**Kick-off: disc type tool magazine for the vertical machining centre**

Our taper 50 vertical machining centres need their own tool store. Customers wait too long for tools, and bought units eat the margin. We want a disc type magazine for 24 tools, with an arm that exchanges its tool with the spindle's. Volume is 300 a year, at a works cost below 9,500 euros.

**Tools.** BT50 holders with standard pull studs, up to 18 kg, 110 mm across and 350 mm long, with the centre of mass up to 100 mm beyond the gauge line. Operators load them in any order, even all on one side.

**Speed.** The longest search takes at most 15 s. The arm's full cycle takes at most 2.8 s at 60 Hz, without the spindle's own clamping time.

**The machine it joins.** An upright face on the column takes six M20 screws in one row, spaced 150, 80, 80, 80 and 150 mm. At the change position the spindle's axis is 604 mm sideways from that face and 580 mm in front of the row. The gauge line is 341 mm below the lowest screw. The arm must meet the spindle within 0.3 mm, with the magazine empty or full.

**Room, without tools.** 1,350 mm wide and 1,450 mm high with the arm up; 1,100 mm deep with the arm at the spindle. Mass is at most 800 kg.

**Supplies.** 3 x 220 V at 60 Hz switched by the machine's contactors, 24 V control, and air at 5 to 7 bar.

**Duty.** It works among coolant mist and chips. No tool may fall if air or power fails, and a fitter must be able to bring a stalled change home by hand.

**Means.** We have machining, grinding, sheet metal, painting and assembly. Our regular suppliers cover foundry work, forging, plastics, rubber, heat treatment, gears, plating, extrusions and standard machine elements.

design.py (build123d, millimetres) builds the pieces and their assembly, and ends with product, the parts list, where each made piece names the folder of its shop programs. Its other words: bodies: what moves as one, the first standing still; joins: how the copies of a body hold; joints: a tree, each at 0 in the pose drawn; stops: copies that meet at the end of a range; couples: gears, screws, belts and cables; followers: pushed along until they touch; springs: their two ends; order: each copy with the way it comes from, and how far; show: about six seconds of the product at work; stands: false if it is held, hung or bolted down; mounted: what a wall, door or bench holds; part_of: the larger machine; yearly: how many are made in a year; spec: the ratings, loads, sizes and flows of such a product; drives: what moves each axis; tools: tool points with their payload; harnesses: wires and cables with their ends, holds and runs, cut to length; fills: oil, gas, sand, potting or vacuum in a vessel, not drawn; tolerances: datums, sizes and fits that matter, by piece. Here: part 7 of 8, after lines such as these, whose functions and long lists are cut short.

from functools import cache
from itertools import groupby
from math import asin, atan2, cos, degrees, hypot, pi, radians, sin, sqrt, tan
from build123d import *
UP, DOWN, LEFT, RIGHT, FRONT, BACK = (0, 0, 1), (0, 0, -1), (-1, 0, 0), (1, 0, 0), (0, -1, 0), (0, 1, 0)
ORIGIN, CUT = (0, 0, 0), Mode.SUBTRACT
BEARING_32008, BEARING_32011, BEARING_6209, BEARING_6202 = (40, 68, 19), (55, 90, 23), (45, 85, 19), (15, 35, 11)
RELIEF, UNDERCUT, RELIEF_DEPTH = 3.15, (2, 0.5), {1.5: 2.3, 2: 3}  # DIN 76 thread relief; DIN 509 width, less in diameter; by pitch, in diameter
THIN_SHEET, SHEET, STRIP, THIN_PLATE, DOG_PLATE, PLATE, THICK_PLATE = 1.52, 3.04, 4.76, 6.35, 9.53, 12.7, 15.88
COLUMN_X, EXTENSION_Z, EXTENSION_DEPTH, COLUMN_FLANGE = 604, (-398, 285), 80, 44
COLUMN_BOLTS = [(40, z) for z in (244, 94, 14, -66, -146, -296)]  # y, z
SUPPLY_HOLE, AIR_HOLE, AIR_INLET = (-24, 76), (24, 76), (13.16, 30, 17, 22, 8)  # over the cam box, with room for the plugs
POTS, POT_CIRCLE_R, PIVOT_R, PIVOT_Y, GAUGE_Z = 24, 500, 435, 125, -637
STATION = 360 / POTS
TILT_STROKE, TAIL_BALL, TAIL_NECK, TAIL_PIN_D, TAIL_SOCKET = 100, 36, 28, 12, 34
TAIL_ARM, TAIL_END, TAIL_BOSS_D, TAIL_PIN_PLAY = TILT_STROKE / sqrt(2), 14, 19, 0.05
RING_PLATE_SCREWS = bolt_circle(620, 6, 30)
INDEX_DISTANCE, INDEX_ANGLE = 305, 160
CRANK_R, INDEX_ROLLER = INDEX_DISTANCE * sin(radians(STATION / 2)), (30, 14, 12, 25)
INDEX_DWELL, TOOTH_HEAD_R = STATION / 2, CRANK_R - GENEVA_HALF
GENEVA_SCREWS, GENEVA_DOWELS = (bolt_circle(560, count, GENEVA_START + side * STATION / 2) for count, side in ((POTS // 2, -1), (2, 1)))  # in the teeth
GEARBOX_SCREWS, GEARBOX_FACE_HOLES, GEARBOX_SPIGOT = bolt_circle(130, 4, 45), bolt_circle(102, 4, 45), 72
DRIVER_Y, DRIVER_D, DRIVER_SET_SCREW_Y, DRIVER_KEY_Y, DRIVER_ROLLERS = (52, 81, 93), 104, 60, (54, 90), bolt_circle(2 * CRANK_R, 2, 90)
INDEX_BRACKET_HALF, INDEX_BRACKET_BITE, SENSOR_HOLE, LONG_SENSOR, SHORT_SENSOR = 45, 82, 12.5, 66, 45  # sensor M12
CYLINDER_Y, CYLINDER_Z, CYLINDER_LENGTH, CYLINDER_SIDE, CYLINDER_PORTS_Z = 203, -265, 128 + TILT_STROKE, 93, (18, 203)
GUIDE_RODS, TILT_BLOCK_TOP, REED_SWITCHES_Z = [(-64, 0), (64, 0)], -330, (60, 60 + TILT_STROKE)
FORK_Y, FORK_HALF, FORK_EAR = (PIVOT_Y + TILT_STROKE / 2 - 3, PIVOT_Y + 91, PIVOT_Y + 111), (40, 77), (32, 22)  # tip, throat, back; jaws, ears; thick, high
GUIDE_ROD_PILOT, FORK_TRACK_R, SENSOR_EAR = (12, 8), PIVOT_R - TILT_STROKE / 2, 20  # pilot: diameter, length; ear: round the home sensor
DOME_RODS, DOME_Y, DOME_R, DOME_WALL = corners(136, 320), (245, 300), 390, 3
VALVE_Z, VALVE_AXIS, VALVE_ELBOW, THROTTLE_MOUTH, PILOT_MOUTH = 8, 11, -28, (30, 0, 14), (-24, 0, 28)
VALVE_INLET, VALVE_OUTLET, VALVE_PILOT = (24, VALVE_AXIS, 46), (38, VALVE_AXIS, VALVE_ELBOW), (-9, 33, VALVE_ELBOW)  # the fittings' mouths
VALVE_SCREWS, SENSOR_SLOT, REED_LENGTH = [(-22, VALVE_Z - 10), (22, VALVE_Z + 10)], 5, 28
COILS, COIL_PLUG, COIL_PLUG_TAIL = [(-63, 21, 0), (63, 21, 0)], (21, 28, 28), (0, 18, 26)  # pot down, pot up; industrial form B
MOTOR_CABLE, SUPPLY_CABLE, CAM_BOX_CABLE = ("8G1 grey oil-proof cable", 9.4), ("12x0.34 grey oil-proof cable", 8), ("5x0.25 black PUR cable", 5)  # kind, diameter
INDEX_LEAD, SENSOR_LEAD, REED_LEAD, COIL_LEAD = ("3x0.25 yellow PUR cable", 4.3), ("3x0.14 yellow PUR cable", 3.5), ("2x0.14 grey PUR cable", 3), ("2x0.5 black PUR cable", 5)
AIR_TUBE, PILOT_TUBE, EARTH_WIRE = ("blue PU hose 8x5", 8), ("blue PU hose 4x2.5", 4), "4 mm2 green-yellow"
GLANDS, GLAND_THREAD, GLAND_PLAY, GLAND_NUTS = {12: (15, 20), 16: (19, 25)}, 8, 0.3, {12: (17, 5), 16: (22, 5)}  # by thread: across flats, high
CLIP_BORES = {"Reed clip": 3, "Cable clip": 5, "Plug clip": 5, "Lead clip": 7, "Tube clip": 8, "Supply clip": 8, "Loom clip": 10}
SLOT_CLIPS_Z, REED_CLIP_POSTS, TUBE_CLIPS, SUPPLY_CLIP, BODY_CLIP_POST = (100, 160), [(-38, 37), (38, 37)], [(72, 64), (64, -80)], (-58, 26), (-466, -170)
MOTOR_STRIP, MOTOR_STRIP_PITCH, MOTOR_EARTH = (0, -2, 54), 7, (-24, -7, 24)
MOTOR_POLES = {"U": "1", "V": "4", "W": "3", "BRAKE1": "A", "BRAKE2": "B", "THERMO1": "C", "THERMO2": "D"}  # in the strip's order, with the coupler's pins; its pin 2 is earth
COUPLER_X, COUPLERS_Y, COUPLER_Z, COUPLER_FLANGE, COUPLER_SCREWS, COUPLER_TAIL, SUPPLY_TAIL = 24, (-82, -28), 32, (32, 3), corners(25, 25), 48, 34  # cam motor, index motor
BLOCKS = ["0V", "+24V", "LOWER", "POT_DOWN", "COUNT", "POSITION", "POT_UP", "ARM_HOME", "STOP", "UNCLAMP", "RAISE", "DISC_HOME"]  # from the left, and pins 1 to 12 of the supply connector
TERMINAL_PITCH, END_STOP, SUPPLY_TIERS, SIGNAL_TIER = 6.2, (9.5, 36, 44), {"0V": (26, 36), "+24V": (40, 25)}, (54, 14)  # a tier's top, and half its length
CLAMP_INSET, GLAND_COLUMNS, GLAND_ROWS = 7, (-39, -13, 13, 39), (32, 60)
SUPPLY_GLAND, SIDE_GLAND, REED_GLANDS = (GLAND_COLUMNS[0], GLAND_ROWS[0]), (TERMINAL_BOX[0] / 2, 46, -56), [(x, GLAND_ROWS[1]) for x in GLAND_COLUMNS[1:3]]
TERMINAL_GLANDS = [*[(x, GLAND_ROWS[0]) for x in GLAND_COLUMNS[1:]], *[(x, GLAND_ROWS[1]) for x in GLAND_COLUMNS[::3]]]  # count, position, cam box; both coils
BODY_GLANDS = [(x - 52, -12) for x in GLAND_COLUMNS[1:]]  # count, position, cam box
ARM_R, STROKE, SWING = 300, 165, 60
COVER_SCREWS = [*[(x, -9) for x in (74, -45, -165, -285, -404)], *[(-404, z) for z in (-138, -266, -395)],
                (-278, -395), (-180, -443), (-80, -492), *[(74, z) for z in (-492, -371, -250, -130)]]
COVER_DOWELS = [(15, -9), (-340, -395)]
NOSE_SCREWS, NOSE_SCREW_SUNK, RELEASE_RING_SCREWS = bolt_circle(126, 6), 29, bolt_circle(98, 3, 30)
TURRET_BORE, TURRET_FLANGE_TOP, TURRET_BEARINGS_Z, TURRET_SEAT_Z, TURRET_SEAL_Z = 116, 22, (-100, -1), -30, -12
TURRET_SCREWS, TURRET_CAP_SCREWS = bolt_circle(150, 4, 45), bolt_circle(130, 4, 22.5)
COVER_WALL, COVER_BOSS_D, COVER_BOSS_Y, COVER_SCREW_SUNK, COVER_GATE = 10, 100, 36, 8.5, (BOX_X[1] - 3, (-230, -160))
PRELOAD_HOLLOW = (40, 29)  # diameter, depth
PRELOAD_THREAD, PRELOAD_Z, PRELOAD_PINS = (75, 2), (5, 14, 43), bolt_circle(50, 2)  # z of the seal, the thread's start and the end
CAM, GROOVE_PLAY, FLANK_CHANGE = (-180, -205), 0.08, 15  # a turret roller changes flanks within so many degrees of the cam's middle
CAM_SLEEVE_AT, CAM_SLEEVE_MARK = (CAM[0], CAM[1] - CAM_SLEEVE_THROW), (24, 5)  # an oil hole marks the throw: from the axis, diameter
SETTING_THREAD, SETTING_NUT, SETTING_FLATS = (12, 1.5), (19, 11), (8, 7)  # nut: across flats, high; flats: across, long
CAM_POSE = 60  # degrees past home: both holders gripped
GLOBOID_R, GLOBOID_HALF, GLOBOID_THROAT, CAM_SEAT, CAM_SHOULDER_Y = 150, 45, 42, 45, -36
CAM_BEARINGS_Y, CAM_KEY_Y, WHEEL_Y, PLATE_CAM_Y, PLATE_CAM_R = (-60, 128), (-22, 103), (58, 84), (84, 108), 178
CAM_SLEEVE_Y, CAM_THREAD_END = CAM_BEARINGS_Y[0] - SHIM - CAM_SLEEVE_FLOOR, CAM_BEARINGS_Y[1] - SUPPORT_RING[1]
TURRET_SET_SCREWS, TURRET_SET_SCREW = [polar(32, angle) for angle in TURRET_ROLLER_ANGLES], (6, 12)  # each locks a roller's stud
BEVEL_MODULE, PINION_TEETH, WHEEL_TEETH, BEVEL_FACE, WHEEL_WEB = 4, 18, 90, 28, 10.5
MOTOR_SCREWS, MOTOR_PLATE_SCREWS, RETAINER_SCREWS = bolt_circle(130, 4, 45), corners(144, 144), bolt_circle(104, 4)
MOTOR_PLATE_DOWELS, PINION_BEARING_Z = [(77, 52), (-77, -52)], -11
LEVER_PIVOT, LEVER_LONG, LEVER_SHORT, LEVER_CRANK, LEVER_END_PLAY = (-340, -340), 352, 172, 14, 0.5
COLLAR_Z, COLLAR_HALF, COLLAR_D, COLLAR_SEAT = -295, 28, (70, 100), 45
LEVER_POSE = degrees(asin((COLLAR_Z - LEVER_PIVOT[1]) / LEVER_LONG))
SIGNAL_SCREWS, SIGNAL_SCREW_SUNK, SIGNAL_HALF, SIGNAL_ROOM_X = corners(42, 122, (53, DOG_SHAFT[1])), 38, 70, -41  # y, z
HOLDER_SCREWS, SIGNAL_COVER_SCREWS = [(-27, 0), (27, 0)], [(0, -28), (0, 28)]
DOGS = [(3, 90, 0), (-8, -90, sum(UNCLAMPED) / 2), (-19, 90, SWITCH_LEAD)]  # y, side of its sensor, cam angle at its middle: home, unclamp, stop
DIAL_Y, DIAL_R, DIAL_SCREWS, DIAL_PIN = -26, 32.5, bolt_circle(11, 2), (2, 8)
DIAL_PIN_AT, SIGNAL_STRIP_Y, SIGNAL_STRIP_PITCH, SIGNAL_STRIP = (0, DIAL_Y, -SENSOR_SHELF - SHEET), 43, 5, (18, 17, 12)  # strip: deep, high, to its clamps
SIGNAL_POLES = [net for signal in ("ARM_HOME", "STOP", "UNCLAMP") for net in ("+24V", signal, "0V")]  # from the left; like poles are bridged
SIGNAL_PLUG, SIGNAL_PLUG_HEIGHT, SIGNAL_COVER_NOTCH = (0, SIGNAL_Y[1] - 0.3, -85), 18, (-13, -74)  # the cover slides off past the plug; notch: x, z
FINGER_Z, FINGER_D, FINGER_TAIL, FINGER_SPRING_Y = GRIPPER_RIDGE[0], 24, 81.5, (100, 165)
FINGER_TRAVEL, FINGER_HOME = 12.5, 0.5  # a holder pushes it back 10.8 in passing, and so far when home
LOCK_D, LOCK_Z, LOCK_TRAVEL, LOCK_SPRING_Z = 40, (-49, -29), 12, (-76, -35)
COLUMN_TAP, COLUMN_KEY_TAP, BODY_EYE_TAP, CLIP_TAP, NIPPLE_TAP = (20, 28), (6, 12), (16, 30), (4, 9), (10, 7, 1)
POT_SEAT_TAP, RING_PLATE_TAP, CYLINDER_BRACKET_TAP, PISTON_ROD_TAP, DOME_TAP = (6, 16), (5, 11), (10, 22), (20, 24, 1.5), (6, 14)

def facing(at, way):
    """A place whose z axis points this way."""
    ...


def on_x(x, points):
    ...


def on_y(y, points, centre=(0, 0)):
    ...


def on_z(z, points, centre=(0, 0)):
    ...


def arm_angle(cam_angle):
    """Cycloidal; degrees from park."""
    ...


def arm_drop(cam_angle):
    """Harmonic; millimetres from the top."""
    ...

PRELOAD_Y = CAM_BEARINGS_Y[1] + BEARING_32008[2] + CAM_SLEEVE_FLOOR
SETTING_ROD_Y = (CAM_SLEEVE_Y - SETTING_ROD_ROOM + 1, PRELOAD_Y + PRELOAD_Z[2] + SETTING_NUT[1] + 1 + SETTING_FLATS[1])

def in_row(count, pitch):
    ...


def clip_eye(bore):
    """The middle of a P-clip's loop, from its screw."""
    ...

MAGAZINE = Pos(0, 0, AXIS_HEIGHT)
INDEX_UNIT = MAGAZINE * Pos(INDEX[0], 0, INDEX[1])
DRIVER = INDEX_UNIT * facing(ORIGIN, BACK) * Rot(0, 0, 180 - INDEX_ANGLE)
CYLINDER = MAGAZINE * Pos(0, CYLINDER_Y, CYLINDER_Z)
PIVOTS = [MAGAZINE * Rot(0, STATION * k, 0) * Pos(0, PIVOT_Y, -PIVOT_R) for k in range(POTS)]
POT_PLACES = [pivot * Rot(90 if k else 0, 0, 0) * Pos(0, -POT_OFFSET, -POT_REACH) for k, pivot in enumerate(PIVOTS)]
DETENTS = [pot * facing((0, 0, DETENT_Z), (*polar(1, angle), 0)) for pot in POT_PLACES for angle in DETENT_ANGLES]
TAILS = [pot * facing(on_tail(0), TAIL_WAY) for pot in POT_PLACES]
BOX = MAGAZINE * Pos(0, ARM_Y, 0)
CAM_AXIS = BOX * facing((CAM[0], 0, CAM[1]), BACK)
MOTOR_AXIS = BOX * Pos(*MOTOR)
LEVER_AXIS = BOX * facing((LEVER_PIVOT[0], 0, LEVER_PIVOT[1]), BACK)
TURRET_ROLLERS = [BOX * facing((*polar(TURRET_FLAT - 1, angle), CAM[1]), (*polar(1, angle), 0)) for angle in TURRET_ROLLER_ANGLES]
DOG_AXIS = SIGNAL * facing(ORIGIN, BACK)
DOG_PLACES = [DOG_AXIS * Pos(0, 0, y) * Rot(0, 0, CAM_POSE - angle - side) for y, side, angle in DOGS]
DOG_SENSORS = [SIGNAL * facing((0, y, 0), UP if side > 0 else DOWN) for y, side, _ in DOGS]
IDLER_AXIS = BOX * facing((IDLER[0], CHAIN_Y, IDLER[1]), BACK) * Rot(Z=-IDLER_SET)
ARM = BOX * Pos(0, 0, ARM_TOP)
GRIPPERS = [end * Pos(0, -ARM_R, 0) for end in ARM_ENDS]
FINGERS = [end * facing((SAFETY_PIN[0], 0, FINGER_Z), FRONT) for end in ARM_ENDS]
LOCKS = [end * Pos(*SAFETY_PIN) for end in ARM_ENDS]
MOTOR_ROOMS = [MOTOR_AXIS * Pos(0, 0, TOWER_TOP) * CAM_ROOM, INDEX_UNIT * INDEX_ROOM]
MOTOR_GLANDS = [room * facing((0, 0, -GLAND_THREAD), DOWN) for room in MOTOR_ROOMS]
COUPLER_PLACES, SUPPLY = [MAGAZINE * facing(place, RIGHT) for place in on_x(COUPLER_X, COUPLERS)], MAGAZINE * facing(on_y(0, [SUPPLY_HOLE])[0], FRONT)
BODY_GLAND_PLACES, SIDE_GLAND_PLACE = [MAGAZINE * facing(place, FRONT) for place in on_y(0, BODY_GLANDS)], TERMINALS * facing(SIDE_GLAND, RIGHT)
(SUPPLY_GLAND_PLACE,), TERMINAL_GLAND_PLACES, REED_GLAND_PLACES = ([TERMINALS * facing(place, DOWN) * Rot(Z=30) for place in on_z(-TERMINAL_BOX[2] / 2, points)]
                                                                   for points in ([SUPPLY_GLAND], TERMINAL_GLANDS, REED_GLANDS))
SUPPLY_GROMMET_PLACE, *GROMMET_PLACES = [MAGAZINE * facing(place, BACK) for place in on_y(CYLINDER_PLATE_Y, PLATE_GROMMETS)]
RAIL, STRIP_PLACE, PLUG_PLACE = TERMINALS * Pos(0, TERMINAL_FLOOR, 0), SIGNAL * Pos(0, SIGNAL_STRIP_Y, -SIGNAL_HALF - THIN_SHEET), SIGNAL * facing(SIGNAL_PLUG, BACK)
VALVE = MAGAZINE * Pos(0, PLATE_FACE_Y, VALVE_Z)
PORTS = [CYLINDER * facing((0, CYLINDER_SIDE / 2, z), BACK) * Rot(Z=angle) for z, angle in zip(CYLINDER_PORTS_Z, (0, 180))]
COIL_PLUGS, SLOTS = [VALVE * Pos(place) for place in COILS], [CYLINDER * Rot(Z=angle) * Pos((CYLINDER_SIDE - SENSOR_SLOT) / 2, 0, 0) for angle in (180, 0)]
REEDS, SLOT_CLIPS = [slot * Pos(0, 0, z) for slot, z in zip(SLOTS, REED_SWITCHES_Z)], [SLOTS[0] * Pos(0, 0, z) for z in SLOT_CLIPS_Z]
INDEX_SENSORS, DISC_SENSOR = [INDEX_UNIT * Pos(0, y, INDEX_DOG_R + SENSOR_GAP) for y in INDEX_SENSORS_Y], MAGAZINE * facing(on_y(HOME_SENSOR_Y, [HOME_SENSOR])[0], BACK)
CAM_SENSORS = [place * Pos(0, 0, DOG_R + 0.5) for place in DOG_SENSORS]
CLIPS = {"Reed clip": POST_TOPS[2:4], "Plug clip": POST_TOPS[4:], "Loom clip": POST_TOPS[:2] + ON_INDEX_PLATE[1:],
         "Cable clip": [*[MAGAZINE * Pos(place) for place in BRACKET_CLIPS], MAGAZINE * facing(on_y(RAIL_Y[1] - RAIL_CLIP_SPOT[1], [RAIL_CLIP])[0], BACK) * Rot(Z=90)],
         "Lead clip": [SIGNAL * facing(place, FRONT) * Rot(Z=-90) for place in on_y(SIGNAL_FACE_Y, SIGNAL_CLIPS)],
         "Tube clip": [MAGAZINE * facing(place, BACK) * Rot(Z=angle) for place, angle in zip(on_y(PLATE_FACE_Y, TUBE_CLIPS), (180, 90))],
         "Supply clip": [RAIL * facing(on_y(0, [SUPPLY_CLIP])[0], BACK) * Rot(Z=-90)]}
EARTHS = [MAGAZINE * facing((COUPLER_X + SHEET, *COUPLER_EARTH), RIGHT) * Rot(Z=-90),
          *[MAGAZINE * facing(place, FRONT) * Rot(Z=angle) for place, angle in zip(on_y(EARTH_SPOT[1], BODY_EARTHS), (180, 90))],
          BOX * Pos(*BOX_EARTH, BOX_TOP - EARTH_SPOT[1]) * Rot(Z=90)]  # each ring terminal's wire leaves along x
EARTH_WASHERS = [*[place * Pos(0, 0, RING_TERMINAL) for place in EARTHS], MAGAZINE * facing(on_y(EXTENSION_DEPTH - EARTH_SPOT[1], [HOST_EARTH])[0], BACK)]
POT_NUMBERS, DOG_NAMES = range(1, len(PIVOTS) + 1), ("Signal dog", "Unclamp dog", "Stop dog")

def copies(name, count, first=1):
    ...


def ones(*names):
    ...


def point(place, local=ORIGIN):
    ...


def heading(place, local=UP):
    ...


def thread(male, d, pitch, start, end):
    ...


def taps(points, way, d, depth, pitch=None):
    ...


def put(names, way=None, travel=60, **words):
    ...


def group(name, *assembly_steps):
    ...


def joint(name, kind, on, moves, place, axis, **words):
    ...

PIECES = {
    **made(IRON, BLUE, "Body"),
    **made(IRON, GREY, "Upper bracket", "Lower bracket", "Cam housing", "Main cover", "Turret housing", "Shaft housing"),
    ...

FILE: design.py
THREADS = {
    "Body": taps(on_x(COLUMN_X, COLUMN_BOLTS), LEFT, *COLUMN_TAP),
    "Main cover": taps(on_y(COVER_BOSS_Y, [CAM_SLEEVE_AT]), FRONT, PRELOAD_THREAD[0], 15, PRELOAD_THREAD[1]), "Preload plug": [thread(True, *PRELOAD_THREAD, *PRELOAD_Z[1:])],
    "Tilt block": [*taps(on_z(TILT_BLOCK_TOP - GUIDE_ROD_PILOT[1], GUIDE_RODS, (0, CYLINDER_Y)), DOWN, 10, FORK_EAR[1] - GUIDE_ROD_PILOT[1]),
                   *taps([(0, CYLINDER_Y, TILT_BLOCK_TOP)], DOWN, *PISTON_ROD_TAP)],
    "Setting rod": [thread(True, *SETTING_THREAD, PRELOAD_Y + PRELOAD_HOLLOW[1] + RELIEF, SETTING_ROD_Y[1] - SETTING_FLATS[1])],
    "Guide rod": [thread(True, 10, 1.5, 1 - GUIDE_ROD_PILOT[1] - RELIEF, -FORK_EAR[1])],
    "Cam shaft": [thread(True, CAM_SEAT, 1.5, PLATE_CAM_Y[1] - 1, CAM_THREAD_END)],
    "Turret": [thread(True, BEARING_32011[0], 2, TURRET_FLANGE_TOP - 1 - CAM[1], TURRET_FLANGE_TOP + 23 - CAM[1])],
    "Output shaft": [thread(True, COLLAR_SEAT, 1.5, COLLAR_Z + COLLAR_HALF - 1, COLLAR_Z + COLLAR_HALF + 11)],
    "Cylinder plate": taps(on_y(0, DOME_RODS), BACK, 8, THICK_PLATE), "Dome rod": [thread(True, 8, 1.25, -2.5, -14)],
}


def pot_copies(k):
    return [*[f"{name}-{k}" for name in ("Tool pot", "Pot cap", "Detent ring", "Tail roller", "Tail pin", "Tail shim", "Tail circlip")],
            *[copy for name in ("Detent ball", "Detent spring", "Detent plug") for copy in copies(name, 4, 4 * k - 3)]]


def pot_steps(k):
    pot, tail = POT_PLACES[k - 1], TAILS[k - 1]
    swing = {"turn": {"at": point(PIVOTS[0]), "axis": RIGHT, "angle": 90}} if k == 1 else {}
    return [group(f"pot {k}", put(f"Tail pin-{k}"), put(f"Tool pot-{k}", heading(tail, DOWN), 50), put(f"Detent ring-{k}", heading(pot), 120),
                  *[put(f"{name}-{n + 1}", heading(DETENTS[n]), 45) for n in range(4 * k - 4, 4 * k) for name in ("Detent ball", "Detent spring", "Detent plug")],
                  *[put(f"{name}-{k}", heading(tail), 50) for name in ("Tail roller", "Tail shim", "Tail circlip")],
                  put(f"Pot cap-{k}", heading(pot), 30), put(f"Pivot pin-{k}", heading(pot, RIGHT), 110)),
            put(f"@pot {k}", BACK, 240, **swing)]


def clip_steps(*names, way=UP):  # the clips go round what they hold, and are then screwed down
    return [put(f"{name}{screw}-{k}", heading(place, side), 12) for screw, side in (("", way), (" screw", UP)) for name in names for k, place in enumerate(CLIPS[name], 1)]


def earth_steps(*numbers):
    return [put(f"{name}-{k}", heading(EARTH_WASHERS[k - 1]), 20) for k in numbers for name in ("Earth washer", "Earth screw")]


def motor_steps(name, k):  # its cable goes in on the bench, before the lid
    way = heading(MOTOR_ROOMS[k - 1], BACK)
    return [put(f"Motor gland-{k}", DOWN), *[put(copy, way) for copy in (f"Motor earth washer-{k}", f"Motor earth screw-{k}", f"{name} lid-1")],
            put(copies("Motor lid screw", 4, 4 * k - 3), way)]


CAM_BOX_STEPS = [
    put("Cam housing-1"), *[put(name, BACK, 160) for name in ones("Idler", "Idler eccentric", "Idler washer", "Idler screw", "Lever shaft")],
    *[put(name, BACK, 220) for name in ones("Eccentric sleeve", "Cam shim")],
    group("cams", put("Cam shaft-1"), put("Cam key-1", RIGHT, 20),
          *[put(name, BACK, 200) for name in ones("Globoidal cam", "Cam sprocket", "Bevel wheel", "Plate cam", "Cam locknut", "Cam support ring")],
          put(["Cam bearing cone-1", "Cam bearing cup-1"], FRONT, 30), put(["Cam bearing cone-2", "Cam bearing cup-2"], BACK, 30)),
    put("@cams", BACK, 240),
    group("pinion", put("Pinion shaft-1"), put(ones("Pinion bearing inner", "Pinion bearing outer"), DOWN), put("Pinion shim-1", DOWN),
          put("Pinion key-1", RIGHT, 20), *[put(name, DOWN) for name in ones("Bevel pinion", "Pinion washer", "Pinion screw")]),
    put("@pinion", UP, 150), put("Bearing retainer-1", UP, 90), put(copies("Retainer screw", RETAINER_SCREWS), UP, 100),
    group("turret", put("Turret-1"), *[put(f"Turret roller-{k + 1}", heading(place), 25) for k, place in enumerate(TURRET_ROLLERS)],
          put(copies("Turret set screw", TURRET_SET_SCREWS), DOWN, 20),
          put(["Turret bearing cone-1", "Turret bearing cup-1"], UP, 160), group("turret housing", put("Turret housing-1"), put("Turret housing O-ring-1", DOWN, 100)), put("@turret housing", UP, 160),
          put(["Turret bearing cone-2", "Turret bearing cup-2"], UP), put("Turret locknut-1", UP), put("Turret locknut-2", UP)),
    put("@turret", UP, 320), put(copies("Turret housing screw", TURRET_SCREWS), UP),
    group("output shaft", put("Output shaft-1"), put("Lift collar-1", UP, 420), put("Collar locknut-1", UP, 370)),
    put("@output shaft", DOWN, 670), put("Turret cap-1", UP, 80), put(copies("Turret cap screw", TURRET_CAP_SCREWS), UP, 100), put("Grease nipple-2", BACK),
    group("nose", put("Shaft housing-1"), put("Shaft bush-1", UP, 110), put("Shaft seal-1", DOWN, 30), put("Shaft wiper-1", DOWN, 20), put("Shaft housing O-ring-1", UP)),
    put("@nose", DOWN, 260), put(copies("Shaft housing screw", NOSE_SCREWS), DOWN, 100),
    put("Release ring-1", DOWN, 110), put(copies("Release ring screw", RELEASE_RING_SCREWS), DOWN),
    group("signal unit", put("Signal housing-1"), put(["Dog bearing inner-2", "Dog bearing outer-2"], FRONT), put("Dog sprocket-1", RIGHT, 90),
          group("dog shaft", put("Dog shaft-1"), put(["Dog bearing inner-1", "Dog bearing outer-1"], BACK), put("Dog shaft key-1", RIGHT, 20)),
          put("@dog shaft", FRONT), put("Dog shaft seal-1", FRONT), group("sensor holder", put("Sensor holder-1"), put("Dial pin-1", DOWN, 15)),
          put("@sensor holder", FRONT), put(copies("Sensor holder screw", HOLDER_SCREWS), FRONT, 70),
          *[step for k, place in enumerate(DOG_PLACES, 1) for step in (put(ones(DOG_NAMES[k - 1]), FRONT), put(f"Signal dog screw-{k}", heading(place, LEFT), 12))],
          *[step for k, place in enumerate(DOG_SENSORS, 1) for step in (put(f"Cam sensor nut-{k + 3}", LEFT), put(f"Cam sensor-{k}", heading(place)), put(f"Cam sensor nut-{k}", heading(place)))],
          put("Position dial-1", FRONT), put(copies("Dial screw", DIAL_SCREWS), FRONT),
          group("signal plug", put("Plug bracket-1"), put("Signal plug-1", BACK), put("Signal plug nut-1", FRONT)),
          put("@signal plug", DOWN), put("Signal terminal strip-1", DOWN), put(copies("Signal strip screw", 2), DOWN), *clip_steps("Lead clip")),
    put("Signal gasket-1", LEFT, 80), put("@signal unit", LEFT, 80), put(copies("Signal sealing ring", SIGNAL_SCREWS), LEFT),
    put(copies("Signal housing screw", SIGNAL_SCREWS), LEFT, 110), put("Chain-1", in_place="threaded"),  # now the idler is set, and its screw drawn tight
    put("Signal cover-1", LEFT, 110), put(copies("Signal cover screw", SIGNAL_COVER_SCREWS), BACK, 30),
    group("lever", put("Lift lever-1"), put("Lever bush-1", FRONT), put("Lever bush-2", BACK), put(copies("Lever roller", 2), FRONT)),
    put("@lever", BACK, 140), put(copies("Cover dowel", COVER_DOWELS), BACK), put("Cover gasket-1", BACK),
    group("cover", put("Main cover-1"), put("Eccentric sleeve-2", FRONT)), put("@cover", BACK), put(copies("Cover screw", COVER_SCREWS), BACK),
    put("Setting rod-1", BACK, 260),  # through both sleeves, their oil holes uppermost
    group("preload plug", put("Preload plug-1"), put("Preload plug O-ring-1", FRONT)), put("@preload plug", BACK, 80), put(ones("Preload locknut", "Setting rod nut"), BACK),
    group("cam motor", put(ones("Cam motor", "Cam motor shaft")), put("Motor plate-1", DOWN, 80), put(copies("Cam motor screw", MOTOR_SCREWS), DOWN), *motor_steps("Cam motor", 1)),
    put("@cam motor", UP, 100), put(copies("Motor plate dowel", MOTOR_PLATE_DOWELS), UP, 32), put(copies("Motor plate screw", MOTOR_PLATE_SCREWS), UP, 32),
    put("Breather plug-1", UP), put("Oil plug-1", DOWN), put(ones("Sight glass", "Turret nipple"), RIGHT),
]
ARM_STEPS = [
    put("Arm beam-1"), *[put(copies(name, 2), UP) for name in ("Safety pin bush", "Safety pin wiper", "Finger oiler", "Gripper")],
    put(copies("Gripper dowel", 4), UP), put(copies("Gripper washer", 8), UP), put(copies("Gripper screw", 8), UP),
    put(copies("Gripper key", 2), UP), put(copies("Gripper key screw", 2), UP),
    *[put(f"{name}-{k}", heading(place), 300) for k, place in enumerate(FINGERS, 1) for name in ("Finger spring", "Finger")],
    put(copies("Limit plate", 2), UP), put(copies("Limit plate screw", 4), UP), put(copies("Safety pin", 2), DOWN), put(copies("Safety spring", 2), DOWN),
    put(copies("Spring cover", 2), DOWN), put(copies("Spring cover washer", 6), DOWN), put(copies("Spring cover screw", 6), DOWN),
]
DISC_STEPS = [
    put("Tool disc-1"), put("Ring plate-1", BACK), put(copies("Ring plate screw", RING_PLATE_SCREWS), BACK),
    put("Geneva ring-1", FRONT), put(copies("Geneva ring dowel", GENEVA_DOWELS), FRONT), put(copies("Geneva ring screw", GENEVA_SCREWS), FRONT),
    put(copies("Disc roller", 6), FRONT), put(copies("Disc roller washer", 6), BACK), put(copies("Disc roller nut", 6), BACK),
    put(copies("Wear pad", 6), FRONT), put(copies("Wear pad screw", 12), FRONT), put("Home dog washer-1", BACK), put("Home dog-1", BACK),
    *[step for k in POT_NUMBERS for step in pot_steps(k)], *[put(copies(name, POTS), BACK) for name in ("Pivot washer", "Pivot lock washer", "Pivot screw")],
]
INDEX_STEPS = [
    put(ones("Index motor", "Index motor shaft")), put("Index plate-1", BACK, 110), put(copies("Index motor screw", GEARBOX_SCREWS), BACK), *motor_steps("Index motor", 2),
    put(ones("Driver key", "Index dog key"), heading(DRIVER, RIGHT), 20),
    put("Disc driver-1", BACK), put("Driver set screw-1", heading(DRIVER, RIGHT), 30), put(copies("Driver roller", 2), BACK),
    *[put(f"{name}-{k}", path=[heading(DRIVER, (0, 0, -15)), heading(DRIVER, (*place, 0))])
      for name in ("Driver roller washer", "Driver roller nut") for k, place in enumerate(DRIVER_ROLLERS, 1)],
    put("Index sensor bracket-1", FRONT), put(copies("Index sensor bracket screw", 2), FRONT),
    *[put(name, FRONT) for name in ones("Index dog", "Index dog washer", "Index dog lock washer", "Index dog screw")],
    put(copies("Index sensor nut", 2, 3), LEFT), put(copies("Index sensor", 2), UP, 30), put(copies("Index sensor nut", 2), UP, 48),
    put("Clip post-1", UP, 10), put("Clip post-2", FRONT), *clip_steps("Loom clip", way=FRONT),
]
TILT_STEPS = [
    put("Cylinder plate-1"), put(copies("Wear strip", 2), FRONT), put(copies("Wear strip screw", 4), FRONT), put(["Supply grommet-1", *copies("Plate grommet", GROMMET_PLACES)], FRONT),
    group("cylinder", put("Cylinder bracket-1"), put(copies("Guide bush", 2), DOWN), put(ones("Cylinder", "Piston rod"), UP, 210), put(copies("Cylinder screw", 4), DOWN),
          put("Rod nut-1", DOWN), put("Tilt block-1", DOWN), put(copies("Guide rod", 2), UP, 190), put("Fork nipple-1", RIGHT),
          put(ones("Throttle", "Holding valve"), BACK), put(["Reed switch-1", *copies("Slot clip", SLOT_CLIPS)], LEFT, 7), put("Reed switch-2", RIGHT, 7)),
    put("@cylinder", BACK), put(copies("Cylinder bracket screw", 2), FRONT), put("Valve-1", BACK), put(copies("Valve screw", 2), BACK),
    group("terminal box", put("Terminal box-1"), put(["Supply gland-1", *copies("Terminal gland", TERMINAL_GLANDS), *copies("Reed gland", REED_GLANDS)], DOWN, 15),
          put(["Supply gland nut-1", *copies("Gland nut", 7)], UP, 15), put("Side gland-1", RIGHT, 15), put("Gland nut-8", LEFT, 15)),
    put("@terminal box", BACK), put(copies("Terminal box screw", 4), BACK, 100), put("Terminal rail-1", BACK, 100), put(copies("Terminal rail screw", 2), BACK, 100),
    put("Home sensor-1", BACK), put("Home sensor nut-1", FRONT), put("Home sensor nut-2", BACK), put(copies("Dome rod", 4), BACK),
    put(copies("Coil plug", COILS), BACK), put(copies("Coil plug screw", COILS), BACK), put(copies("Clip post", REED_CLIP_POSTS, 3), BACK), *clip_steps("Reed clip"),
]

CAM_SPEED, INDEX_SPEED = 147, 172  # degrees a second at 60 Hz

def exchange_pose(cam_angle):
    """Where the two cams put turret, lever and arm."""
    drop = arm_drop(cam_angle)
    lever = LEVER_POSE - degrees(asin((COLLAR_Z - drop - LEVER_PIVOT[1]) / LEVER_LONG))
    return {"exchange": cam_angle - CAM_POSE, "arm turn": round(arm_angle(cam_angle) - SWING, 3), "lever": round(lever, 4), "arm lift": round(drop, 3)}


def tilt_pose(pot_angle):
    return {"pot": pot_angle, "tilt": round(TILT_STROKE / 2 + TAIL_ARM * sin(radians(pot_angle - 45)), 3)}


def index_pose(driver_angle):
    """Where the Geneva driver puts the disc."""
    stations, angle = divmod(driver_angle, 180)
    angle = min(max(angle, INDEX_DWELL), 180 - INDEX_DWELL)
    step = degrees(atan2(-CRANK_R * cos(radians(angle)), INDEX_DISTANCE - CRANK_R * sin(radians(angle))))
    return {"index": driver_angle, "disc": round((stations + 0.5) * STATION + step, 4)}


# ---- Wiring

SENSOR_AMPS, INPUT_AMPS, COIL_AMPS, BRAKE_AMPS = 0.01, 0.01, 0.125, 0.3
GLAND_GRIP, GROMMET_GRIP, JACKET_END, EARTH_LOOP = (0, 0, 2 - GLAND_THREAD), (0, 0, THICK_PLATE / 2), (0, 0, 6), (-11, -3, 42)
TIER_MARKS = {"+24V": "P", "0V": "M"}


def wire_end(on, by, place, local=ORIGIN, out=UP, **words):
    return {"on": on, "by": by, "at": point(place, local), "out": heading(place, out), **words}


def ferrules(on, place, clamps, out, **words):
    """One wire to a clamp; clamps: the mouth of each, by its mark."""
    middle = [sum(v) / len(clamps) for v in zip(*clamps.values())]
    return wire_end(on, "ferrule", place, middle, out, row=heading(place, RIGHT), pins={mark: point(place, mouth) for mark, mouth in clamps.items()}, **words)


def ring_terminal(on, d, place):
    return wire_end(on, f"ring M{d}", place, out=RIGHT, row=heading(place))


def grips(name, places, local=GLAND_GRIP, along=UP):
    return {copy: {"by": copy, "at": point(place, local), "along": heading(place, along)} for copy, place in zip(copies(name, places), places)}


def route(*via, **words):
    """Ends and holds with the free lengths between them, and points, from the disc's axis, through which the fitter leads it."""
    return {"via": [point(MAGAZINE, stop) if isinstance(stop, tuple) else stop for stop in via], **words}


def cable(kind, start, finish, cores=()):
    return {"kind": kind[0], "d": kind[1], "from": start, "to": finish, **({"cores": cores} if cores else {})}


def harness(name, laid, ends, runs, **words):
    holds = {stop: HOLDS[stop] for run in runs for stop in run["via"] if isinstance(stop, str) and stop not in ends}
    return {"name": name, "after": laid, "ends": ends, "holds": holds, "runs": runs, **words}


def sensor(copy, place, length, lead, signal):  # IEC 60947-5-2
    """Its cable, the cable's end, and each core's net, pin, colour and amps."""
    cores = [("+24V", "1", "brown", SENSOR_AMPS + INPUT_AMPS), ("0V", "3", "blue", SENSOR_AMPS), (signal, "4", "black", INPUT_AMPS)]
    return lead, wire_end(copy, "lead", place, (0, 0, length)), cores


def reed(k, signal):
    return REED_LEAD, wire_end(f"Reed switch-{k}", "lead", REEDS[k - 1], (0, 0, REED_LENGTH / 2)), [("+24V", "1", "brown", INPUT_AMPS), (signal, "4", "blue", INPUT_AMPS)]


def coil(k, signal):
    plug = wire_end("Valve-1", "mould", COIL_PLUGS[k - 1], COIL_PLUG_TAIL, drawn=f"Coil plug-{k}")
    return COIL_LEAD, plug, [("0V", "2", "blue", COIL_AMPS), (signal, "1", "brown", COIL_AMPS)]


def rail_clamp(net, block, side):
    """Mark and mouth of a clamp on the terminal rail; side 1 is the host's, -1 that of sensors and coils."""
    k, (top, half) = BLOCKS.index(block if net in SUPPLY_TIERS and side < 0 else net), SUPPLY_TIERS.get(net, SIGNAL_TIER)
    return f"{k + 1}{TIER_MARKS.get(net, '')}", (in_row(len(BLOCKS), TERMINAL_PITCH)[k], top - CLAMP_INSET, side * half)


def to_rail(name, laid, sources, *runs, side=-1, **words):
    """Cables that end on the terminal rail; each takes its supply from the block of its last core."""
    ends, cables = {}, []
    for source, (kind, far_end, cores) in sources.items():
        clamps = dict(rail_clamp(net, cores[-1][0], side) for net, *_ in cores)
        ends |= {source: far_end, f"{source} terminals": ferrules("Terminal rail-1", RAIL, clamps, (0, 0, side), **words)}
        cables.append(cable(kind, source, f"{source} terminals", [[net, pin, mark, colour, amps] for (net, pin, colour, amps), mark in zip(cores, clamps)]))
    return harness(name, laid, ends, runs, cables=cables)


def strip_clamps(poles, side):
    """Clamps of the signal unit's strip, by their numbers; side 1 is the plug's, -1 the sensors'."""
    (depth, _, drop), columns = SIGNAL_STRIP, in_row(len(SIGNAL_POLES), SIGNAL_STRIP_PITCH)
    return ferrules("Signal terminal strip-1", STRIP_PLACE, {str(n): (columns[n - 1], side * depth / 2, -drop) for n in poles}, (0, side, 0))


def to_strip(name, sources, *runs):
    """Cam sensors, each with its number and its signal, that end on the signal unit's strip."""
    ends, cables = {}, []
    for source, (k, signal) in sources.items():
        kind, far_end, cores = sensor(f"Cam sensor-{k}", CAM_SENSORS[k - 1], SHORT_SENSOR, SENSOR_LEAD, signal)
        poles = [SIGNAL_POLES.index(net, SIGNAL_POLES.index(signal) - 1) + 1 for net, *_ in cores]
        ends |= {source: far_end, f"{source} terminals": strip_clamps(poles, -1)}
        cables.append(cable(kind, source, f"{source} terminals", [[net, pin, str(n), colour, amps] for (net, pin, colour, amps), n in zip(cores, poles)]))
    return harness(name, "Lead clip-2", ends, runs, cables=cables)


def motor_cable(name, k, amps, *via):
    """Phases, the brake's DC switch and the thermal protector, on numbered cores; the earth core has its own screw in the motor, and the most slack."""
    room, prefix, (_, y, z) = MOTOR_ROOMS[k - 1], name.split()[0].upper(), MOTOR_STRIP
    loads, coupler = dict(zip(MOTOR_POLES, [amps] * 3 + [BRAKE_AMPS] * 2 + [INPUT_AMPS] * 2)), f"{name} coupler-1"
    ends = {"coupler": wire_end("Coupler bracket-1", "M23 8", COUPLER_PLACES[k - 1], (0, 0, -COUPLER_TAIL), DOWN, drawn=coupler, keyed=f"coding {k}", after=coupler),
            "jacket": {"by": "strip", "at": point(room, JACKET_END), "along": UP},
            "motor": ferrules(f"{name}-1", room, {pole: (x, y, z) for pole, x in zip(MOTOR_POLES, in_row(len(MOTOR_POLES), MOTOR_STRIP_PITCH))}, DOWN),
            "earth": ring_terminal(f"Motor earth screw-{k}", 4, room * facing(MOTOR_EARTH, BACK) * Rot(Z=-90))}
    cores = [[f"{prefix}_{pole}", pin, str(n), "black", loads[pole]] for n, (pole, pin) in enumerate(MOTOR_POLES.items(), 1)]
    wires = [[net, f"jacket.{n}", f"motor.{pole}", "1 mm2 black", load] for (net, _, n, _, load), pole in zip(cores, MOTOR_POLES)]
    return harness(name, f"Motor earth screw-{k}", ends, [route("coupler", *via, f"Motor gland-{k}", 8, "jacket", 44, "motor"), route("jacket", 64, point(room, EARTH_LOOP), "earth")],
                   cables=[cable(MOTOR_CABLE, "coupler", "jacket", [*cores, ["PE", "2", "8", "green-yellow", 0]])], wires=[*wires, ["PE", "jacket.8", "earth.1", "1 mm2 green-yellow"]])


def bond(name, first, second, *via):
    ends = {f"earth {k}": ring_terminal(f"Earth screw-{k}", 6, EARTHS[k - 1]) for k in (first, second)}
    return harness(name, f"Earth screw-{second}", ends, [route(f"earth {first}", *via, f"earth {second}")], wires=[["PE", *[f"{stud}.1" for stud in ends], EARTH_WIRE]])


def air_line(name, kind, start, finish, *via):
    ends = {side: wire_end(copy, "fitting", *mouth) for side, (copy, *mouth) in (("in", start), ("out", finish))}
    return harness(name, PIPED, ends, [route("in", *via, "out")], cables=[cable(kind, "in", "out")])


DIN_47100 = ("white", "brown", "green", "yellow", "grey", "pink", "blue", "red", "black", "violet", "grey-pink", "red-blue")
SUPPLY_AMPS = {"+24V": 0.14, "0V": 0.31, "LOWER": COIL_AMPS, "RAISE": COIL_AMPS}
SUPPLY_CORES = [(net, str(pin), colour, SUPPLY_AMPS.get(net, INPUT_AMPS)) for pin, (net, colour) in enumerate(zip(BLOCKS, DIN_47100), 1)]
CAM_BOX_CORES = [("+24V", "1", "brown", 0.06), ("0V", "3", "blue", 0.03), ("ARM_HOME", "4", "black", INPUT_AMPS), ("UNCLAMP", "5", "grey", INPUT_AMPS), ("STOP", "2", "white", INPUT_AMPS)]
PLUG_POLES = [SIGNAL_POLES.index(net, 3 * (net in SUPPLY_TIERS)) + 1 for net, *_ in CAM_BOX_CORES]  # the supply goes to the middle sensor's poles
# Each unit is wired aside. Tubes and supply follow the tilt unit onto the body, the other cables go through it before the cam box hides them, and the cam box is then plugged in
ON_BENCH, PIPED, THREADED, PLUGGED = "Reed clip-2", "Tube clip-2", "Bracket bolt-4", "Foot bolt-4"
HOLDS = {
    **{copy: hold for name, bore in CLIP_BORES.items() for copy, hold in grips(name, CLIPS[name], clip_eye(bore), RIGHT).items()}, **grips("Slot clip", SLOT_CLIPS, ORIGIN),
    **grips("Motor gland", MOTOR_GLANDS), **grips("Body gland", BODY_GLAND_PLACES), **grips("Supply gland", [SUPPLY_GLAND_PLACE]),
    **grips("Terminal gland", TERMINAL_GLAND_PLACES), **grips("Reed gland", REED_GLAND_PLACES), **grips("Side gland", [SIDE_GLAND_PLACE]),
    **grips("Supply grommet", [SUPPLY_GROMMET_PLACE], GROMMET_GRIP), **grips("Plate grommet", GROMMET_PLACES, GROMMET_GRIP),
    "breakout": {"at": point(MAGAZINE, (-105, -42, -18)), "along": RIGHT},
    "tube tie": {"tie": "Dome rod-4", "at": point(MAGAZINE, on_y(225, [(12.5, 0)], DOME_RODS[3])[0]), "along": (0, 1, -1)},  # clear of the guide rod's stroke
    "throttle tie": {"tie": "Throttle-1", "at": point(PORTS[1], (24, 0, THROTTLE_MOUTH[2] + 10)), "along": (-1, 0, -2)},
    "pilot tie": {"tie": "Dome rod-3", "at": point(MAGAZINE, on_y(270, [(10.5, 0)], DOME_RODS[2])[0]), "along": (0, 1, -2)},
}
HOLDS |= {copy: HOLDS[copy] | {"after": THREADED} for name in ("Body gland", "Plate grommet", "Terminal gland") for copy in copies(name, BODY_GLANDS)}
HOLDS["Plug clip-1"] |= {"after": "Plug clip-1"}
HARNESSES = [
    # Power and earth. What crosses to the cam box hangs in a loop, so that the box can be shifted in its slots
    motor_cable("Cam motor", 1, 4.6, 235, (-76, -86, 15), (-150, -98, 20)),
    motor_cable("Index motor", 2, 3.3, 150, (-76, -25, 15), (-122, -12, 30), "Loom clip-5", 60, "Loom clip-4", 133),
    bond("Bracket bond", 1, 2, 98, (24, -48, -6), (14, -14, -14)),
    bond("Cam box bond", 3, 4, 130, (76, -16, 8), (62, -38, 1), (48, -62, 12)),  # under the host's plugs
    # 24 V
    to_rail("Supply", PIPED, {"host": (SUPPLY_CABLE, wire_end("Body-1", "M23 12", SUPPLY, (0, 0, -SUPPLY_TAIL), DOWN, drawn="Supply connector-1"), SUPPLY_CORES)},
            route("host", 116, "Supply grommet-1", 116, "Supply gland-1", 111, "Supply clip-1", 120, (-35, 185, 314), "host terminals"), side=1),
    to_rail("Index sensors", "Loom clip-5",
            {signal.lower(): sensor(f"Index sensor-{k}", INDEX_SENSORS[k - 1], LONG_SENSOR, INDEX_LEAD, signal) for k, signal in enumerate(("COUNT", "POSITION"), 1)},
            route("count", 72, "Loom clip-1"), route("position", 55, "Loom clip-1"),
            route("Loom clip-1", 170, (-200, -128, 238), (-158, -98, 212), "Loom clip-2", 140, "Loom clip-3", 120, "breakout", cover="spiral"),
            route("breakout", 71, "Body gland-1", 190, "Plate grommet-1", 115, "Terminal gland-1", 46, "count terminals"),
            route("breakout", 96, "Body gland-2", 190, "Plate grommet-2", 115, "Terminal gland-2", 50, "position terminals"), after=THREADED),
    to_rail("Cam box", "Cable clip-4", {"plug": (CAM_BOX_CABLE, wire_end("Signal plug-1", "M12 5", PLUG_PLACE, (0, 0, SIGNAL_PLUG_HEIGHT), after=PLUGGED), CAM_BOX_CORES)},
            route("plug", 112, "Plug clip-1", 91, (-459, -49, -108), "Cable clip-4", 148, (-411, -42, -48), "Cable clip-1", 140, "Cable clip-2", 140, "Cable clip-3",
                  120, "Body gland-3", 190, "Plate grommet-3", 115, "Terminal gland-3", 58, "plug terminals"), after=THREADED),
    harness("Signal plug", "Signal strip screw-2", {"plug": wire_end("Signal plug-1", "lead", PLUG_PLACE, (0, 0, -GLAND_THREAD), DOWN), "terminals": strip_clamps(PLUG_POLES, 1)},
            [route("plug", 22, "terminals")],
            wires=[[net, f"plug.{pin}", f"terminals.{n}", f"0.25 mm2 {colour}", amps] for (net, pin, colour, amps), n in zip(CAM_BOX_CORES, PLUG_POLES)]),
    to_strip("Upper cam sensors", {"home": (1, "ARM_HOME"), "stop": (3, "STOP")},
             route("home", 80, "Lead clip-1", 98, "Lead clip-2", 58, "home terminals"), route("stop", 90, "Lead clip-1"), route("Lead clip-2", 72, "stop terminals")),
    to_strip("Lower cam sensor", {"unclamp": (2, "UNCLAMP")}, route("unclamp", 56, "unclamp terminals")),
    to_rail("Disc sensor", ON_BENCH, {"home": sensor("Home sensor-1", DISC_SENSOR, SHORT_SENSOR, SENSOR_LEAD, "DISC_HOME")},
            route("home", 115, (105, 205, 165), (120, 202, 188), "Side gland-1", 58, "home terminals")),
    to_rail("Pot down switch", ON_BENCH, {"reed": reed(1, "POT_DOWN")},
            route("reed", 26, "Slot clip-1", 60, "Slot clip-2", 146, (-55, 206, -55), "Reed clip-1", 148, "Reed gland-1", 55, "reed terminals")),
    to_rail("Pot up switch", ON_BENCH, {"reed": reed(2, "POT_UP")}, route("reed", 134, (56, 206, -55), "Reed clip-2", 148, "Reed gland-2", 56, "reed terminals")),
    to_rail("Lowering coil", ON_BENCH, {"coil": coil(1, "LOWER")}, route("coil", 150, "Terminal gland-4", 57, "coil terminals")),
    to_rail("Raising coil", ON_BENCH, {"coil": coil(2, "RAISE")}, route("coil", 150, "Terminal gland-5", 54, "coil terminals")),
    # Air
    air_line("Air supply", AIR_TUBE, ("Air inlet-1", MAGAZINE, on_y(AIR_INLET[1], [AIR_HOLE])[0], BACK), ("Valve-1", VALVE, VALVE_INLET, RIGHT),
             210, (70, 85, 66), (112, 128, 56), "Tube clip-1", 49),
    air_line("Lowering tube", AIR_TUBE, ("Valve-1", VALVE, (-VALVE_OUTLET[0], *VALVE_OUTLET[1:]), LEFT), ("Throttle-1", PORTS[1], THROTTLE_MOUTH, RIGHT), 168),
    air_line("Raising tube", AIR_TUBE, ("Valve-1", VALVE, VALVE_OUTLET, RIGHT), ("Holding valve-1", PORTS[0], THROTTLE_MOUTH, RIGHT), 84, "Tube clip-2", 111, "tube tie", 128),
    air_line("Pilot tube", PILOT_TUBE, ("Valve-1", VALVE, VALVE_PILOT, BACK), ("Holding valve-1", PORTS[0], PILOT_MOUTH, LEFT), 120, "throttle tie", 106, "pilot tie", 110),
]

product = {
    "name": "Disc type tool magazine, 24 x BT50, with cam-driven arm",
    "yearly": 300,
    "part_of": "vertical machining centre", "stands": False, "mounted": ["Body-1"],
    "pieces": {name: {**piece, **({"threads": THREADS[name]} if name in THREADS else {})} for name, piece in PIECES.items()},
    "bodies": {
        "frame": ["Body-1"],
        "driver": [*ones("Index motor shaft", "Disc driver", "Driver set screw", "Driver key", "Index dog key"), *copies("Driver roller", 2), *copies("Driver roller nut", 2),
                   *copies("Driver roller washer", 2), *ones("Index dog", "Index dog washer", "Index dog lock washer", "Index dog screw")],
        "disc": [*ones("Tool disc", "Ring plate"), *copies("Ring plate screw", 6), *copies("Disc roller", 6), *copies("Disc roller nut", 6), *copies("Wear pad", 6),
                 *copies("Wear pad screw", 12), *copies("Pivot pin", PIVOTS), *copies("Pivot washer", POTS), *copies("Pivot screw", POTS),
                 *copies("Disc roller washer", 6), *copies("Pivot lock washer", POTS), *ones("Geneva ring", "Home dog", "Home dog washer"),
                 *copies("Geneva ring screw", GENEVA_SCREWS), *copies("Geneva ring dowel", GENEVA_DOWELS), *[copy for k in POT_NUMBERS[1:] for copy in pot_copies(k)]],
        "bottom pot": pot_copies(1),
        "tilt block": [*ones("Piston rod", "Rod nut", "Tilt block", "Fork nipple"), *copies("Guide rod", 2)],
        "cams": [*ones("Cam shaft", "Cam key", "Globoidal cam", "Cam sprocket", "Bevel wheel", "Plate cam", "Cam locknut", "Cam support ring"), *copies("Cam bearing cone", 2)],
        "pinion": ones("Pinion shaft", "Bevel pinion", "Pinion key", "Pinion shim", "Pinion washer", "Pinion screw", "Pinion bearing inner", "Cam motor shaft"),
        "lever": ["Lift lever-1", *copies("Lever roller", 2), *copies("Lever bush", 2)],
        "turret": ["Turret-1", *copies("Turret roller", 6), *copies("Turret set screw", 6), *copies("Turret bearing cone", 2), *copies("Turret locknut", 2)],
        "arm": [*ones("Output shaft", "Lift collar", "Collar locknut", "Arm beam", "Clamp cap"), *copies("Taper ring", 2), *copies("Clamp cap screw", 6),
                *copies("Gripper", 2), *copies("Gripper screw", 8), *copies("Gripper dowel", 4), *copies("Gripper key", 2), *copies("Gripper key screw", 2),
                *copies("Limit plate", 2), *copies("Limit plate screw", 4), *copies("Spring cover", 2), *copies("Spring cover screw", 6),
                *copies("Finger spring", 2), *copies("Safety spring", 2), *copies("Safety pin bush", 2), *copies("Safety pin wiper", 2), *copies("Finger oiler", 2),
                *copies("Gripper washer", 8), *copies("Clamp cap washer", 6), *copies("Spring cover washer", 6)],
        **{f"finger {k}": [f"Finger-{k}"] for k in (1, 2)},
        **{f"safety pin {k}": [f"Safety pin-{k}"] for k in (1, 2)},
        "dogs": [*ones("Dog shaft", "Dog shaft key", "Dog sprocket", "Position dial"), *copies("Dial screw", DIAL_SCREWS), *copies("Dog bearing inner", 2),
                 *ones(*DOG_NAMES), *copies("Signal dog screw", DOGS)],
        "idler": ["Idler-1"],
    },
    "joins": [
        *[[f"Tool pot-{k}", f"Tail pin-{k}", "overmould"] for k in POT_NUMBERS],
        *[[f"Tail circlip-{k}", f"Tail pin-{k}", "snap"] for k in POT_NUMBERS],
        *[[f"Pot cap-{k}", f"Tool pot-{k}", "snap"] for k in POT_NUMBERS],
        *[[copy, "Turret-1", "press"] for copy in copies("Turret roller", 6) + copies("Turret bearing cone", 1)],
        *[[copy, "Turret housing-1", "press"] for copy in copies("Turret bearing cup", 2)],
        *[[copy, "Cam shaft-1", "press"] for copy in copies("Cam bearing cone", 2)],
        *[[copy, "Lift lever-1", "press"] for copy in copies("Lever bush", 2)],
        *[[copy, "Cylinder bracket-1", "press"] for copy in copies("Guide bush", 2)],
        *[[copy, "Cam housing-1", "press"] for copy in copies("Cover dowel", 2) + copies("Motor plate dowel", 2) + ones("Lever shaft")],
        *[[copy, "Tool disc-1", "press"] for copy in copies("Geneva ring dowel", 2)],
        *[[copy, "Body-1", "press"] for copy in copies("Index plate dowel", 2)],
        *[[copy, "Arm beam-1", "press"] for copy in copies("Gripper dowel", 4) + copies("Safety pin bush", 2) + copies("Safety pin wiper", 2) + copies("Finger oiler", 2)],
        *[[copy, other, "press"] for copy in copies("Taper ring", 2) for other in ones("Output shaft", "Arm beam")],
        *[[copy, "Cylinder-1", "clamp"] for copy in copies("Reed switch", 2) + copies("Slot clip", SLOT_CLIPS)],
        ["Shaft bush-1", "Shaft housing-1", "press"], ["Shaft seal-1", "Shaft housing-1", "press"], ["Dog shaft seal-1", "Signal housing-1", "press"],
        ["Dog bearing inner-1", "Dog shaft-1", "press"], ["Pinion bearing inner-1", "Pinion shaft-1", "press"],
        ["Dial pin-1", "Sensor holder-1", "press"], ["Shaft wiper-1", "Shaft housing-1", "press"],
        ["Wrap hoop-1", "Wrap cover-1", "weld"],  # spot welds, 100 apart
    ],
    "joints": [
        joint("index", "hinge", "frame", "driver", INDEX_UNIT, BACK),
        joint("disc", "hinge", "frame", "disc", MAGAZINE, FRONT, after={**exchange_pose(0), **tilt_pose(90)}),
        joint("tilt", "slide", "frame", "tilt block", CYLINDER, UP, range=[0, TILT_STROKE]),
        joint("pot", "hinge", "disc", "bottom pot", PIVOTS[0], RIGHT, range=[0, 90], after=exchange_pose(0)),
        joint("exchange", "hinge", "frame", "cams", CAM_AXIS, BACK),
        joint("pinion", "hinge", "frame", "pinion", MOTOR_AXIS, UP),
        joint("lever", "hinge", "frame", "lever", LEVER_AXIS, BACK, range=[0, 27.3]),
        joint("arm turn", "hinge", "frame", "turret", BOX, DOWN),  # half a turn further with each change
        joint("arm lift", "slide", "turret", "arm", ARM, DOWN, range=[0, STROKE]),
        *[joint(f"finger {k}", "slide", "arm", f"finger {k}", place, heading(place, DOWN), range=[0, FINGER_TRAVEL]) for k, place in enumerate(FINGERS, 1)],
        *[joint(f"safety pin {k}", "slide", "arm", f"safety pin {k}", place, UP, range=[-1, LOCK_TRAVEL]) for k, place in enumerate(LOCKS, 1)],
        joint("dog shaft", "hinge", "frame", "dogs", DOG_AXIS, BACK),
        joint("idler", "hinge", "frame", "idler", IDLER_AXIS, BACK),
    ],
    "stops": [{"joint": f"finger {k}", "at": end, "between": [f"Finger-{k}", f"Limit plate-{k}"]} for k in (1, 2) for end in (0, FINGER_TRAVEL)],
    "couples": [
        {"follows": "pinion", "drive": "exchange", "ratio": -WHEEL_TEETH / PINION_TEETH, "between": ones("Bevel pinion", "Bevel wheel")},
        {"follows": "dog shaft", "drive": "exchange", "between": ones("Dog sprocket", "Cam sprocket"), "belt": "Chain-1"},
        {"follows": "idler", "drive": "exchange", "between": ones("Idler", "Cam sprocket"), "belt": "Chain-1", "crossed": True},
    ],
    "followers": [{"joint": f"safety pin {k}", "between": [f"Safety pin-{k}", "Release ring-1"], "toward": 1} for k in (1, 2)],
    "springs": [
        *[{"copy": f"Finger spring-{k}", "from": ["arm", point(place, (0, 0, FINGER_SPRING_Y[0]))], "to": [f"finger {k}", point(place, (0, 0, FINGER_SPRING_Y[1]))]}
          for k, place in enumerate(FINGERS, 1)],
        *[{"copy": f"Safety spring-{k}", "from": ["arm", point(place, (0, 0, LOCK_SPRING_Z[0]))], "to": [f"safety pin {k}", point(place, (0, 0, LOCK_SPRING_Z[1]))]}
          for k, place in enumerate(LOCKS, 1)],
    ],
    # Disc, pot, turret, lever and arm have no motors of their own: Geneva ring, tail roller and cams move them, with dwells. Rated at the least favourable ratio
    # Index motor, with weight, drag and inertia: 24 tools of 18 kg take 61 N m, and the worst load, 12 to 14 of them side by side, 141 N m.
    # Cam motor: the arm's 140 N m comes early in the swing, at half that ratio, and takes 290 N m at the cam.
    "drives": [
        {"joint": "index", "by": ones("Index motor", "Index motor shaft"), "rated": 170, "peak": 340, "speed": INDEX_SPEED, "brake": True},
        {"joint": "disc", "by": ones("Index motor", "Index motor shaft"), "with": "index", "rated": 1080, "peak": 2160, "speed": 26, "brake": True},
        {"joint": "tilt", "by": ones("Cylinder", "Piston rod"), "rated": 2260, "peak": 2720, "speed": 100, "brake": False},
        {"joint": "pot", "by": ones("Cylinder", "Piston rod"), "with": "tilt", "rated": 113, "peak": 136, "speed": 90, "brake": False},
        {"joint": "exchange", "by": ones("Cam motor", "Cam motor shaft"), "rated": 380, "peak": 760, "speed": CAM_SPEED, "brake": True},
        {"joint": "arm turn", "by": ones("Cam motor", "Cam motor shaft"), "with": "exchange", "rated": 110, "peak": 220, "speed": 480, "brake": True},
        {"joint": "lever", "by": ones("Cam motor", "Cam motor shaft"), "with": "exchange", "rated": 630, "peak": 1260, "speed": 84, "brake": True},
        {"joint": "arm lift", "by": ones("Cam motor", "Cam motor shaft"), "with": "exchange", "rated": 1800, "peak": 3600, "speed": 508, "brake": True},
    ],
    "tools": [*[{"on": f"Gripper-{k}", "at": point(place, (0, 0, FINGER_Z)), "payload_kg": 18} for k, place in enumerate(GRIPPERS, 1)],
              {"on": "Tool pot-1", "at": point(POT_PLACES[0], (0, 0, -100)), "payload_kg": 18}],
